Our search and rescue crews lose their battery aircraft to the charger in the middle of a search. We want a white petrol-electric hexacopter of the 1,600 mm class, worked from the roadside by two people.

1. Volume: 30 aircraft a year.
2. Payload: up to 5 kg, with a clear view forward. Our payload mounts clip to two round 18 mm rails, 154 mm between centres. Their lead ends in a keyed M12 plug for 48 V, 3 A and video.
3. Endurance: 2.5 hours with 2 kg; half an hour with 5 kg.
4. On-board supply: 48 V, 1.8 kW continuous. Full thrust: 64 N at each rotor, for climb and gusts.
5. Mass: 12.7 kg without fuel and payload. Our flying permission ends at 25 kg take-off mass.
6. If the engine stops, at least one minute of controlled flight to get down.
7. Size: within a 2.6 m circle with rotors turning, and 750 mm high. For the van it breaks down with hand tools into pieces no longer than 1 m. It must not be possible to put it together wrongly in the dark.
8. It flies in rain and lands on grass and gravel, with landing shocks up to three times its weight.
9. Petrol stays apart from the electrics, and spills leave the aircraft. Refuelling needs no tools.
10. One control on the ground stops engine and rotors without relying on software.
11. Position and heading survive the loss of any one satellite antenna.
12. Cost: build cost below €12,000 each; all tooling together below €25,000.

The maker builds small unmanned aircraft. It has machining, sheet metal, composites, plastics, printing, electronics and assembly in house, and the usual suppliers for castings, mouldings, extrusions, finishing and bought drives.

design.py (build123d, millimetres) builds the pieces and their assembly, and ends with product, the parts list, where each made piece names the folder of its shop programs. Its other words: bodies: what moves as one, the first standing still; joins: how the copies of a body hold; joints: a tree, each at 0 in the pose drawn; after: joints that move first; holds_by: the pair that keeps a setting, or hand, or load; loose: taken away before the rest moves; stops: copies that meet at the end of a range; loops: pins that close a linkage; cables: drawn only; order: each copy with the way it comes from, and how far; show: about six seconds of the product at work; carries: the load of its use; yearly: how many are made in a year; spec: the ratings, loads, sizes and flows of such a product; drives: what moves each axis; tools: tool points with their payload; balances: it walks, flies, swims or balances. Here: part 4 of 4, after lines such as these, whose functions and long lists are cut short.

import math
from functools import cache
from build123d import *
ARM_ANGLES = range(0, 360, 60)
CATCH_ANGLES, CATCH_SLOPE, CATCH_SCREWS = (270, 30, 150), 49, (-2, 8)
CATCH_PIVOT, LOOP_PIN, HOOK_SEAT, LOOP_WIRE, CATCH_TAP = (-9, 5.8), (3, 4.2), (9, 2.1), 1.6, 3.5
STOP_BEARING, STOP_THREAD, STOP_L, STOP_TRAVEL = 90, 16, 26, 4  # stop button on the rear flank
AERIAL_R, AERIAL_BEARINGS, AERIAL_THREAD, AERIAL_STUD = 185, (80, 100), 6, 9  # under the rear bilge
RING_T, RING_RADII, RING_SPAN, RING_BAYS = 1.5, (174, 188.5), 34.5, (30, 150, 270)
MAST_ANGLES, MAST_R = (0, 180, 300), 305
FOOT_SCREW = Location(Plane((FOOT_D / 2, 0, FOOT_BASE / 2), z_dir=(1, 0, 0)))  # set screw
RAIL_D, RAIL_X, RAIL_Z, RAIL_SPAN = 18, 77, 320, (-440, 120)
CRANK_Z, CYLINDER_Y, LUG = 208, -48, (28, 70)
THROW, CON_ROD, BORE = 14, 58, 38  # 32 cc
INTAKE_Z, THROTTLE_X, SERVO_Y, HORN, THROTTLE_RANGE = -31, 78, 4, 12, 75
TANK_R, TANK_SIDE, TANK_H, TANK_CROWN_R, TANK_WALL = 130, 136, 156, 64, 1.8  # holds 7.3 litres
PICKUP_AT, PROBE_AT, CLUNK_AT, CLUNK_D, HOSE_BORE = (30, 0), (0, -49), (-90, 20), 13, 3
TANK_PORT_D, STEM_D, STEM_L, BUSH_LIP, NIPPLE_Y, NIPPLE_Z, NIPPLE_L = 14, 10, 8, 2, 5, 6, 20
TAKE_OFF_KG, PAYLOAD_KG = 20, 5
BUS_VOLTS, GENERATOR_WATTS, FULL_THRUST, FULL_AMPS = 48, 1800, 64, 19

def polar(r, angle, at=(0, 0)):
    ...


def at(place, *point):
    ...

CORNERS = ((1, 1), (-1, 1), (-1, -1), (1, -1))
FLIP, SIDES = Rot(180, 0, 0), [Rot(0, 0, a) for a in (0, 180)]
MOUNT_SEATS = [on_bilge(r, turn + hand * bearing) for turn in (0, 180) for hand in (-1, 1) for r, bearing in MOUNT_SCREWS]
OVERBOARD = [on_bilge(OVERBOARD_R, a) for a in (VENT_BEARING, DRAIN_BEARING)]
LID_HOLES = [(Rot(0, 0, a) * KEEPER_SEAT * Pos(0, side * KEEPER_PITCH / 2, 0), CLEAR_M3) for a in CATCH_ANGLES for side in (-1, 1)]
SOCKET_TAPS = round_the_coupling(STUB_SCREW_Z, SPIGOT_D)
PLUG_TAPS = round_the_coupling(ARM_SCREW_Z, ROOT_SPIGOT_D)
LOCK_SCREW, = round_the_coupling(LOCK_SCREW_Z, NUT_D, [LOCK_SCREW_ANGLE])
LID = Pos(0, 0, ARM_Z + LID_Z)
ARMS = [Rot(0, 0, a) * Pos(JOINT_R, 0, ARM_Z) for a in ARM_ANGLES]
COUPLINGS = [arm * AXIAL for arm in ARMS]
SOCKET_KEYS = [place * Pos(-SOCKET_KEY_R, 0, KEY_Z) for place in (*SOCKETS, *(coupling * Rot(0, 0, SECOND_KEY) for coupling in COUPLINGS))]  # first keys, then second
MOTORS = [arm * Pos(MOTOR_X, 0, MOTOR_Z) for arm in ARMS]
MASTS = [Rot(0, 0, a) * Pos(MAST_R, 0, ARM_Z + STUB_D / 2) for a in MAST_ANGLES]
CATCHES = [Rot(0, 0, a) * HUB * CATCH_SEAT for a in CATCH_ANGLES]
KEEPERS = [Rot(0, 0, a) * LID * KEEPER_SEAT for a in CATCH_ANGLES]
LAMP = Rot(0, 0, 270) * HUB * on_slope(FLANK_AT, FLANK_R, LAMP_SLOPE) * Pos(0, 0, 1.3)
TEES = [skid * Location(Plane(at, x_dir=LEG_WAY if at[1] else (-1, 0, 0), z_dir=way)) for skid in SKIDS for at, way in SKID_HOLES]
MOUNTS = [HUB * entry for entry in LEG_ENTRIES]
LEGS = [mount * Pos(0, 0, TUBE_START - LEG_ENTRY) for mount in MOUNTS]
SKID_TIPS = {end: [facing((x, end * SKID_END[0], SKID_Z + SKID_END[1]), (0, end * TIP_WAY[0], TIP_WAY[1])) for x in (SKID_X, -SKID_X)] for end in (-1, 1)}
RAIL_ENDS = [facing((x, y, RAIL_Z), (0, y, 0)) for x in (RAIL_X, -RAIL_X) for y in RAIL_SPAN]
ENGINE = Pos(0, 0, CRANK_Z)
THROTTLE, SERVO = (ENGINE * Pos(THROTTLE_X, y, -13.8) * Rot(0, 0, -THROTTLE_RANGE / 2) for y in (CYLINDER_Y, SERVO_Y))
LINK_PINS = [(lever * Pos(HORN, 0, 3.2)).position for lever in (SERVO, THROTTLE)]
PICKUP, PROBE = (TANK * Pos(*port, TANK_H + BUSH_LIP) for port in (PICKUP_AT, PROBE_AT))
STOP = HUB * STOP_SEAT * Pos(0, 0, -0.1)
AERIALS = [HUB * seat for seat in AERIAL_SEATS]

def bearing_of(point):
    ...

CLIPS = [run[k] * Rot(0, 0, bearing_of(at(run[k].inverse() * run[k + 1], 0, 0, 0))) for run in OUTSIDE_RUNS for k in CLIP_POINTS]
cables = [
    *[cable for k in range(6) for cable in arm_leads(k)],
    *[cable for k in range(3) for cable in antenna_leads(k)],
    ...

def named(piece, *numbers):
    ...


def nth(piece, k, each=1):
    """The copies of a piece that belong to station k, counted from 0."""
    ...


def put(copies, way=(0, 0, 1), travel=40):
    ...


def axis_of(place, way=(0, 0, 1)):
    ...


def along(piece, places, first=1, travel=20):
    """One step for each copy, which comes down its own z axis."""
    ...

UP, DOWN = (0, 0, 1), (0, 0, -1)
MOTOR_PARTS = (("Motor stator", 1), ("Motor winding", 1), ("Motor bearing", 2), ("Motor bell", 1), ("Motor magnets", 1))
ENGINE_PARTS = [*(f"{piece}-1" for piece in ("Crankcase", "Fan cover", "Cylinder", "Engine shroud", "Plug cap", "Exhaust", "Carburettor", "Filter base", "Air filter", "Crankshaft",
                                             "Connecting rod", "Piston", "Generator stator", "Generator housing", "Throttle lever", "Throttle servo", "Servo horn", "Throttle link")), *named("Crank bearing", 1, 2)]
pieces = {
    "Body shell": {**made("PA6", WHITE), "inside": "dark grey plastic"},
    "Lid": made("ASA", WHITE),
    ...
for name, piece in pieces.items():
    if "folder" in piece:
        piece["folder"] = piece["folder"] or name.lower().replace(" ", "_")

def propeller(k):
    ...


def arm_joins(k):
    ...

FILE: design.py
def arm_steps(k):
    """Socket into the stub; then the arm, built aside from its skeleton outward, onto the socket."""
    n, out, inward, side = k + 1, axis_of(COUPLINGS[k]), -axis_of(COUPLINGS[k]), axis_of(ARMS[k], (0, 1, 0))
    socket = [put(nth("Socket", k)), *[put(nth("Socket key", j), axis_of(SOCKET_KEYS[j], (-1, 0, 0)), 10) for j in (k, k + 6)], put(nth("Connector plate", k), out), put(nth("Body connector", k), out)]
    arm = [put(nth("Plug", k)), put(nth("Coding key", k), inward, 20), put(nth("Connector plate", k + 6), inward), put(nth("Arm connector", k), inward), put(nth("O-ring", k), inward),
           put(nth("Spar", k), out), put(nth("Motor bracket", k), out), put(nth("Lock ring", k), out, 470), put(nth("Speed controller", k), DOWN),
           *({"put": nth(f"{hand} arm shell", k), "path": [list(4 * out), list(60 * way)]} for hand, way in (("Left", side), ("Right", -side))),
           *along("Arm screw", [COUPLINGS[k] * p for p in PLUG_TAPS], 6 * k + 1),
           put([c for piece, each in MOTOR_PARTS for c in nth(piece, k, each)]), put(nth("Motor screw", k, 4), DOWN, 50), put(nth("Propeller pin", k), UP, 20)]
    return ([{"group": f"socket {n}", "steps": socket}, put([f"@socket {n}"], out, 80), *along("Stub screw", [COUPLINGS[k] * p for p in SOCKET_TAPS], 6 * k + 1)],
            [{"group": f"arm {n}", "steps": arm}, put([f"@arm {n}"], out, 60), *along("Lock screw", [COUPLINGS[k] * LOCK_SCREW], n, 10)])


def through_the_opening(copy, angle, inward, *first):
    return {"put": [copy], "path": [*map(list, first), [*polar(-inward, angle), 0], [0, 0, 260]]}


def tee_steps(t):
    normal = axis_of(TEES[t])
    return [put(named("Tee half", 2 * t + 1), -normal, 20), put(named("Tee half", 2 * t + 2), normal, 20), put(nth("Tee bolt", t, 2), normal, 30), put(nth("Tee nut", t, 2), -normal, 10)]


def skid_steps(s):
    sleeves = [{"put": nth(f"{end} {part} sleeve", s), "along": f"Skid-{s + 1}"} for part in ("inner", "outer") for end in ("Front", "Rear")]
    return [put(nth("Skid", s)), *sleeves, *[put(named("Skid plug", s + first), axis_of(SKID_TIPS[end][s]), 20) for end, first in ((-1, 1), (1, 3))]]


def mount_steps(k):
    """The mount, with its inserts, from inside; its screws from outside."""
    seats = MOUNT_SEATS[4 * k:4 * k + 4]
    return [{"group": f"mount {k + 1}", "steps": [put([MOUNT_COPIES[k]]), *along("Mount insert", seats, 4 * k + 1, 10)]},
            through_the_opening(f"@mount {k + 1}", bearing_of(tuple(MOUNTS[k].position)), 70), *along("Mount screw", seats, 4 * k + 1, 15)]


MOUNT_COPIES = [f"{hand} leg mount-{n}" for n in (1, 2) for hand in ("Left", "Right")]
gear_steps = [
    *[step for k, leg in enumerate(LEGS) for step in (
        {"group": f"leg {k + 1}", "steps": [put(nth("Leg", k)), put(nth("Leg insert", k), axis_of(leg), 20)]}, put([f"@leg {k + 1}"], -axis_of(leg), 50), put(nth("Leg bolt", k), axis_of(leg), 180))],
    *[step for s in range(2) for step in ({"group": f"skid {s + 1}", "steps": skid_steps(s)}, put([f"@skid {s + 1}"], DOWN), *tee_steps(3 * s), *tee_steps(3 * s + 2))],
    put(["Crossbar-1"], DOWN), *tee_steps(1), *tee_steps(4)]
engine_steps = [
    put(ENGINE_PARTS),
    *[step for k, way, corners in ((0, -1, (3, 4)), (1, 1, (1, 2))) for step in (
        put(nth("Engine yoke", k), (0, way, 0)), put(named("Engine screw", *corners), (0, way, 0), 20), put(named("Engine bush", *corners), (0, way, 0), 20))],
    put(named("Rail", 1, 2), (0, -1, 0), 230), put(named("Rail clamp", 1, 2), (0, 1, 0)), put(named("Rail clamp", 3, 4), (0, -1, 0), 360), put(nth("Pinch screw", 0, 4)),
    *along("Rail plug", RAIL_ENDS)]
deck_steps = [
    put(["Deck-1"]), put(nth("Deck grommet", 0, 2), UP, 15), put(nth("Tank stop", 0, 4)), put(nth("Tank stop screw", 0, 4), DOWN, 15),
    put([*nth("Damping pad", 0, 2), "Tape pad-4"]), put(["Flight controller-1", "Radio-1", "Receiver-1"])]
tank_steps = [
    put(["Tank-1"]), put(["Filler neck-1"]), {"put": ["Fuel clunk-1"], "path": [[0, 0, 10], [PICKUP_AT[0] - CLUNK_AT[0], PICKUP_AT[1] - CLUNK_AT[1], 0], [0, 0, TANK_H]]},
    put(nth("Tank bush", 0, 2)), put(["Fuel cap-1", "Fuel pickup-1", "Fuel probe-1"], UP, 170)]
order = [
    put(["Body shell-1"]), put(nth("Mast foot", 0, 3)), put(nth("Mast saddle", 0, 3), UP, 80),
    *[put([f"Catch {part}-{k + 1}" for part in ("base", "lever", "loop")], axis_of(c)) for k, c in enumerate(CATCHES)],
    *[put(nth("Catch screw", k, 2), -axis_of(c), 250) for k, c in enumerate(CATCHES)],
    put(["Stop switch-1", "Stop button-1"], axis_of(STOP)), through_the_opening("Stop nut-1", STOP_BEARING, 110),
    *along("Aerial", AERIALS), *[through_the_opening(f"Aerial nut-{k + 1}", a, 40, axis_of(AERIALS[k], (0, 0, -12))) for k, a in enumerate(AERIAL_BEARINGS)],
    put(["Payload socket-1"], DOWN), put(["Payload nut-1"], UP, 210),
    *[step for k in range(4) for step in mount_steps(k)],
    *[through_the_opening(f"Rib-{k + 1}", a, 130) for k, a in enumerate(ARM_ANGLES)],
    *[through_the_opening(f"Upright-{k + 1}", a, 35, (*polar(-5, a), -2)) for k, a in enumerate(CATCH_ANGLES)],
    put(["Floor plate-1"], UP, 210), put(nth("Controller bush", 0, 2), UP, 210),
    *[step for k, bay in enumerate(RING_BAYS) for step in (
        {"group": f"ring {k + 1}", "steps": [put(nth("Deck ring", k)), put(nth("Deck nut", k, 2), DOWN, 10)]}, through_the_opening(f"@ring {k + 1}", bay, 6))],
    *[step for k in range(6) for step in arm_steps(k)[0]],
    put(["Belly plate-1"], DOWN, 15), put(nth("Small grommet", 0, 4) + ["Large grommet-1"], DOWN, 15), *along("Small grommet", OVERBOARD, 5, 15),
    put(["Bay fan-1", *nth("Rail sleeve", 0, 8)], UP, 210), put(nth("Fan screw", 0, 4), DOWN, 15),
    put(nth("Spacer", 0, 4), UP, 210), put(nth("Spacer screw", 0, 4), DOWN, 15), put(["Power board-1"], UP, 200), put(nth("Board screw", 0, 4), UP, 200),
    put(["Generator controller-1", "Controller fan-1"], DOWN), put(nth("Controller screw", 0, 2), DOWN, 70),
    *gear_steps,
    {"group": "engine", "steps": engine_steps}, {"put": ["@engine"], "path": [[0, 0, -35], [0, -480, 0]]}, put(nth("Rail bolt", 0, 8), UP, 210),
    # The harness is plugged through the deck's opening, before tub and tank go in
    {"group": "deck", "steps": deck_steps}, put(["@deck"], UP, 150), put(nth("Deck screw", 0, 6), UP, 150),
    *[put(nth("Buffer pack", k), UP, 150) for k in range(3)], {"put": ["Pack strap-1"], "in_place": "threaded"}, put(named("Tape pad", 2, 3)), put(["Battery plug-1", "Battery guard-1"]),
    {"group": "tub", "steps": [put(["Tank tub-1"]), put(["Drain spout-1"], UP, 130)]}, put(["@tub"], UP, 150),
    {"group": "tank", "steps": tank_steps}, put(["@tank"], UP, 150), {"put": ["Tank strap-1"], "in_place": "threaded"},
    *[step for k in range(6) for step in arm_steps(k)[1]],
    put(nth("Mast rod", 0, 3), UP, 160), *along("Mast screw", [m * FOOT_SCREW for m in MASTS], travel=10), put(nth("Mast head", 0, 3)), put(nth("Antenna", 0, 3)),
    *[put(nth("Lead plug", k), (*polar(-1, a), 0), 15) for k, a in enumerate(MAST_ANGLES)], {"put": nth("Foot tie", 0, 3) + nth("Rod tie", 0, 3), "in_place": "tied"}, *along("Cable clip", CLIPS),
    put(["Tape pad-1"], axis_of(LAMP), 15), put(["Status lamp-1", "Lamp lens-1"], axis_of(LAMP), 15),
    put(["Lid seal-1"]),
    {"group": "lid", "steps": [put(["Lid-1"]), *along("Keeper", KEEPERS), *along("Keeper screw", [p for p, _ in LID_HOLES]), *along("Keeper nut", [p * FLIP for p, _ in LID_HOLES])]},
    {**put(["@lid"], UP, 60), "aside": {f"Catch loop-{k + 1}": [*polar(25, a), 10] for k, a in enumerate(CATCH_ANGLES)}},  # the loops swing open on their levers

    put([propeller(k) for k in range(6)], UP, 30), put(nth("Propeller cap", 0, 6), UP, 15), put(nth("Propeller screw", 0, 24), UP, 35)]


def hinge(name, on, moves, place, axis, **more):
    return {"name": name, "type": "hinge", "on": on, "moves": moves, "at": list(place), "axis": list(axis), **more}


def spin(turns):
    """All rotors through that many turns, each its own way."""
    return {f"rotor {k + 1}": 360 * turns * (1 if k % 2 else -1) for k in range(6)}


CRANK_PIN, PISTON_PIN = ([0, CYLINDER_Y, CRANK_Z - drop] for drop in (THROW, THROW + CON_ROD))
product = {
    "name": "Petrol-electric hexacopter",
    "yearly": 30,
    "pieces": pieces,
    "bodies": {
        "frame": ["Body shell-1"],
        **{f"rotor {k + 1}": [*nth("Motor bell", k), *nth("Motor magnets", k), propeller(k), *nth("Propeller pin", k), *nth("Propeller cap", k), *nth("Propeller screw", k, 4)] for k in range(6)},
        "crank": ["Crankshaft-1"], "rod": ["Connecting rod-1"], "piston": ["Piston-1"],
        "horn": ["Servo horn-1"], "link": ["Throttle link-1"], "butterfly": ["Throttle lever-1"], "button": ["Stop button-1"],
        "lid": ["Lid-1", *nth("Keeper", 0, 3), *nth("Keeper screw", 0, 6), *nth("Keeper nut", 0, 6)],
        **{f"{part} {k + 1}": nth(f"Catch {part}", k) for k in range(3) for part in ("lever", "loop")}},
    "joins": [
        *[join for k in range(6) for join in arm_joins(k)],
        *[[f"Mast head-{n}", f"{other}-{n}", "glue"] for n in (1, 2, 3) for other in ("Mast rod", "Antenna")],
        *[[copy, "Body shell-1", "glue"] for copy in ("Floor plate-1", "Belly plate-1", "Lid seal-1", "Tape pad-1", *MOUNT_COPIES,
                                                      *(c for piece, count in (("Upright", 3), ("Mast foot", 3), ("Mast saddle", 3), ("Cable clip", 8)) for c in nth(piece, 0, count)))],
        *[[f"Leg insert-{n}", f"Leg-{n}", "glue"] for n in (1, 2, 3, 4)],
        *[[copy, "Floor plate-1", "glue"] for copy in nth("Controller bush", 0, 2)],
        ["Drain spout-1", "Tank tub-1", "glue"],  # with fuel-proof sealant
        *[[f"Mount insert-{n + 1}", MOUNT_COPIES[n // 4], "press"] for n in range(16)],  # set with heat
        *[[f"{tie} tie-{n}", f"{other}-{n}", "tie"] for n in (1, 2, 3) for tie, other in (("Foot", "Mast foot"), ("Foot", "Lead plug"), ("Rod", "Mast rod"))],
        # These stick by foam tape, the packs by hook-and-loop tape, and can be peeled off
        *[[a, b, "glue"] for a, b in (("Status lamp-1", "Tape pad-1"), ("Damping pad-1", "Deck-1"), ("Damping pad-2", "Deck-1"), ("Flight controller-1", "Damping pad-1"), ("Radio-1", "Damping pad-2"),
                                      ("Receiver-1", "Tape pad-4"), ("Tape pad-4", "Deck-1"), ("Battery plug-1", "Tape pad-2"), ("Tape pad-2", "Buffer pack-3"), ("Battery guard-1", "Tape pad-3"), ("Tape pad-3", "Buffer pack-3"),
                                      ("Buffer pack-1", "Deck-1"), ("Buffer pack-1", "Buffer pack-2"), ("Buffer pack-2", "Buffer pack-3"))],
        *[[f"Deck nut-{n + 1}", f"Deck ring-{n // 2 + 1}", "press"] for n in range(6)],  # clinched in
        *[[f"Rail plug-{n + 1}", f"Rail-{n // 2 + 1}", "press"] for n in range(4)],
        *[[f"Skid plug-{n + 1}", f"Skid-{n % 2 + 1}", "press"] for n in range(4)],
        *[[f"{end} {part} sleeve-{n}", f"Skid-{n}", "press"] for end in ("Front", "Rear") for part in ("inner", "outer") for n in (1, 2)],
        *[[f"Rail clamp-{n + 1}", f"Rail-{1 + (sx < 0)}", "clamp"] for n, (sx, sy) in enumerate(CORNERS)],
        # Bushes and grommets are buttoned into their holes and hold by their lips
        *[[f"Engine bush-{n + 1}", other, "press"] for n, (sx, sy) in enumerate(CORNERS) for other in (f"Rail-{1 + (sx < 0)}", f"Engine yoke-{1 + (sy > 0)}")],
        *[[copy, "Body shell-1", "press"] for copy in (*nth("Small grommet", 0, 6), "Large grommet-1")],
        *[[copy, "Deck-1", "press"] for copy in nth("Deck grommet", 0, 2)],
        *[[f"Tank bush-{n}", other, "press"] for n, fitting in ((1, "Fuel pickup-1"), (2, "Fuel probe-1")) for other in (fitting, "Tank-1")],
        ["Filler neck-1", "Tank-1", "weld"],
        # The straps pass through slots in the deck and close on themselves
        ["Tank strap-1", "Tank-1", "tie"], ["Pack strap-1", "Buffer pack-3", "tie"]],
    "joints": [
        *[hinge(f"rotor {k + 1}", "frame", f"rotor {k + 1}", motor.position, UP) for k, motor in enumerate(MOTORS)],
        hinge("crank", "frame", "crank", (0, CYLINDER_Y, CRANK_Z), (0, 1, 0)),
        hinge("big end", "crank", "rod", CRANK_PIN, (0, 1, 0)),
        {"name": "piston", "type": "slide", "on": "frame", "moves": "piston", "at": PISTON_PIN, "axis": list(UP), "range": [0, 2 * THROW]},
        hinge("throttle", "frame", "horn", SERVO.position, UP, range=[0, THROTTLE_RANGE]),
        hinge("link", "horn", "link", LINK_PINS[0], UP),
        hinge("butterfly", "frame", "butterfly", THROTTLE.position, UP),
        {"name": "stop", "type": "slide", "on": "frame", "moves": "button", "at": list(STOP.position), "axis": list(-axis_of(STOP)), "range": [0, STOP_TRAVEL],
         "holds_by": ["Stop switch-1", "Stop button-1"]},
        # A catch lets its loop off the keeper in the first 70 degrees; "after" has the loop out of the way from the start
        *[joint for k, c in enumerate(CATCHES) for joint in (
            hinge(f"catch {k + 1}", "frame", f"lever {k + 1}", at(c, CATCH_PIVOT[0], 0, CATCH_PIVOT[1]), axis_of(c, (0, -1, 0)), range=[0, 110], after={f"loop {k + 1}": 120}, holds_by=[f"Catch loop-{k + 1}", f"Keeper-{k + 1}"]),
            hinge(f"loop {k + 1}", f"lever {k + 1}", f"loop {k + 1}", at(c, LOOP_PIN[0], 0, LOOP_PIN[1]), axis_of(c, (0, 1, 0)), slack=True))],
        # The lid is loose only once its three catches are open
        {"name": "lid", "type": "slide", "on": "frame", "moves": "lid", "at": list(LID.position), "axis": list(UP), "range": [0, 150], "loose": True,
         "after": {**{f"catch {n}": 70 for n in (1, 2, 3)}, **{f"loop {n}": 120 for n in (1, 2, 3)}}}],
    "stops": [{"joint": "stop", "at": STOP_TRAVEL, "between": ["Stop button-1", "Stop switch-1"]}],
    "loops": [{"between": ["rod", "piston"], "at": PISTON_PIN, "axis": [0, 1, 0]},
              {"between": ["link", "butterfly"], "at": list(LINK_PINS[1]), "axis": list(UP)}],
    "drives": [
        *[{"joint": f"rotor {n}", "by": [f"Motor stator-{n}", f"Motor bell-{n}"], "rated": 1.6, "peak": 2.3, "speed": 18000} for n in range(1, 7)],
        {"joint": "crank", "by": ["Crankcase-1", "Crankshaft-1"], "rated": 1.8, "peak": 2, "speed": 66000},
        {"joint": "throttle", "by": ["Throttle servo-1", "Servo horn-1"], "rated": 0.2, "peak": 0.4, "speed": 400}],
    # The payload hangs between both rails
    "tools": [{"on": "Rail-1", "at": [0, -300, RAIL_Z], "payload_kg": PAYLOAD_KG}],
    "carries": [{"on": named("Rail", 1, 2), "newtons": 50}],
    "balances": True,
    "cables": cables,
    "order": order,
    "show": [{"move": {"crank": 720}, "seconds": 1, "steady": True},
             {"move": {"crank": 2160, "throttle": 40, **spin(1)}, "seconds": 2, "steady": True},
             {"move": {"crank": 5040, "throttle": THROTTLE_RANGE, **spin(5)}, "seconds": 3, "steady": True}],
    "spec": {"grams": 12700, "volts": BUS_VOLTS, "watts": GENERATOR_WATTS,
             "loads": [{"on": "Motor stator-1", "newtons": FULL_THRUST, "way": list(UP)}],  # full thrust; the six arms are alike
             "flows": [{"of": "petrol", "bar": 0.1, "in": list(at(PICKUP, 0, 0, 1 - 2 * STEM_L)), "out": list(at(PICKUP, NIPPLE_L - 1, -NIPPLE_Y, NIPPLE_Z)), "bore": 2},
                       {"of": "air", "bar": 0.1, "in": list(at(ENGINE, THROTTLE_X + 16, CYLINDER_Y, INTAKE_Z)), "out": list(at(ENGINE, THROTTLE_X - 20, CYLINDER_Y, INTAKE_Z)),
                        "open": {"throttle": THROTTLE_RANGE}, "bore": 4}]},
}
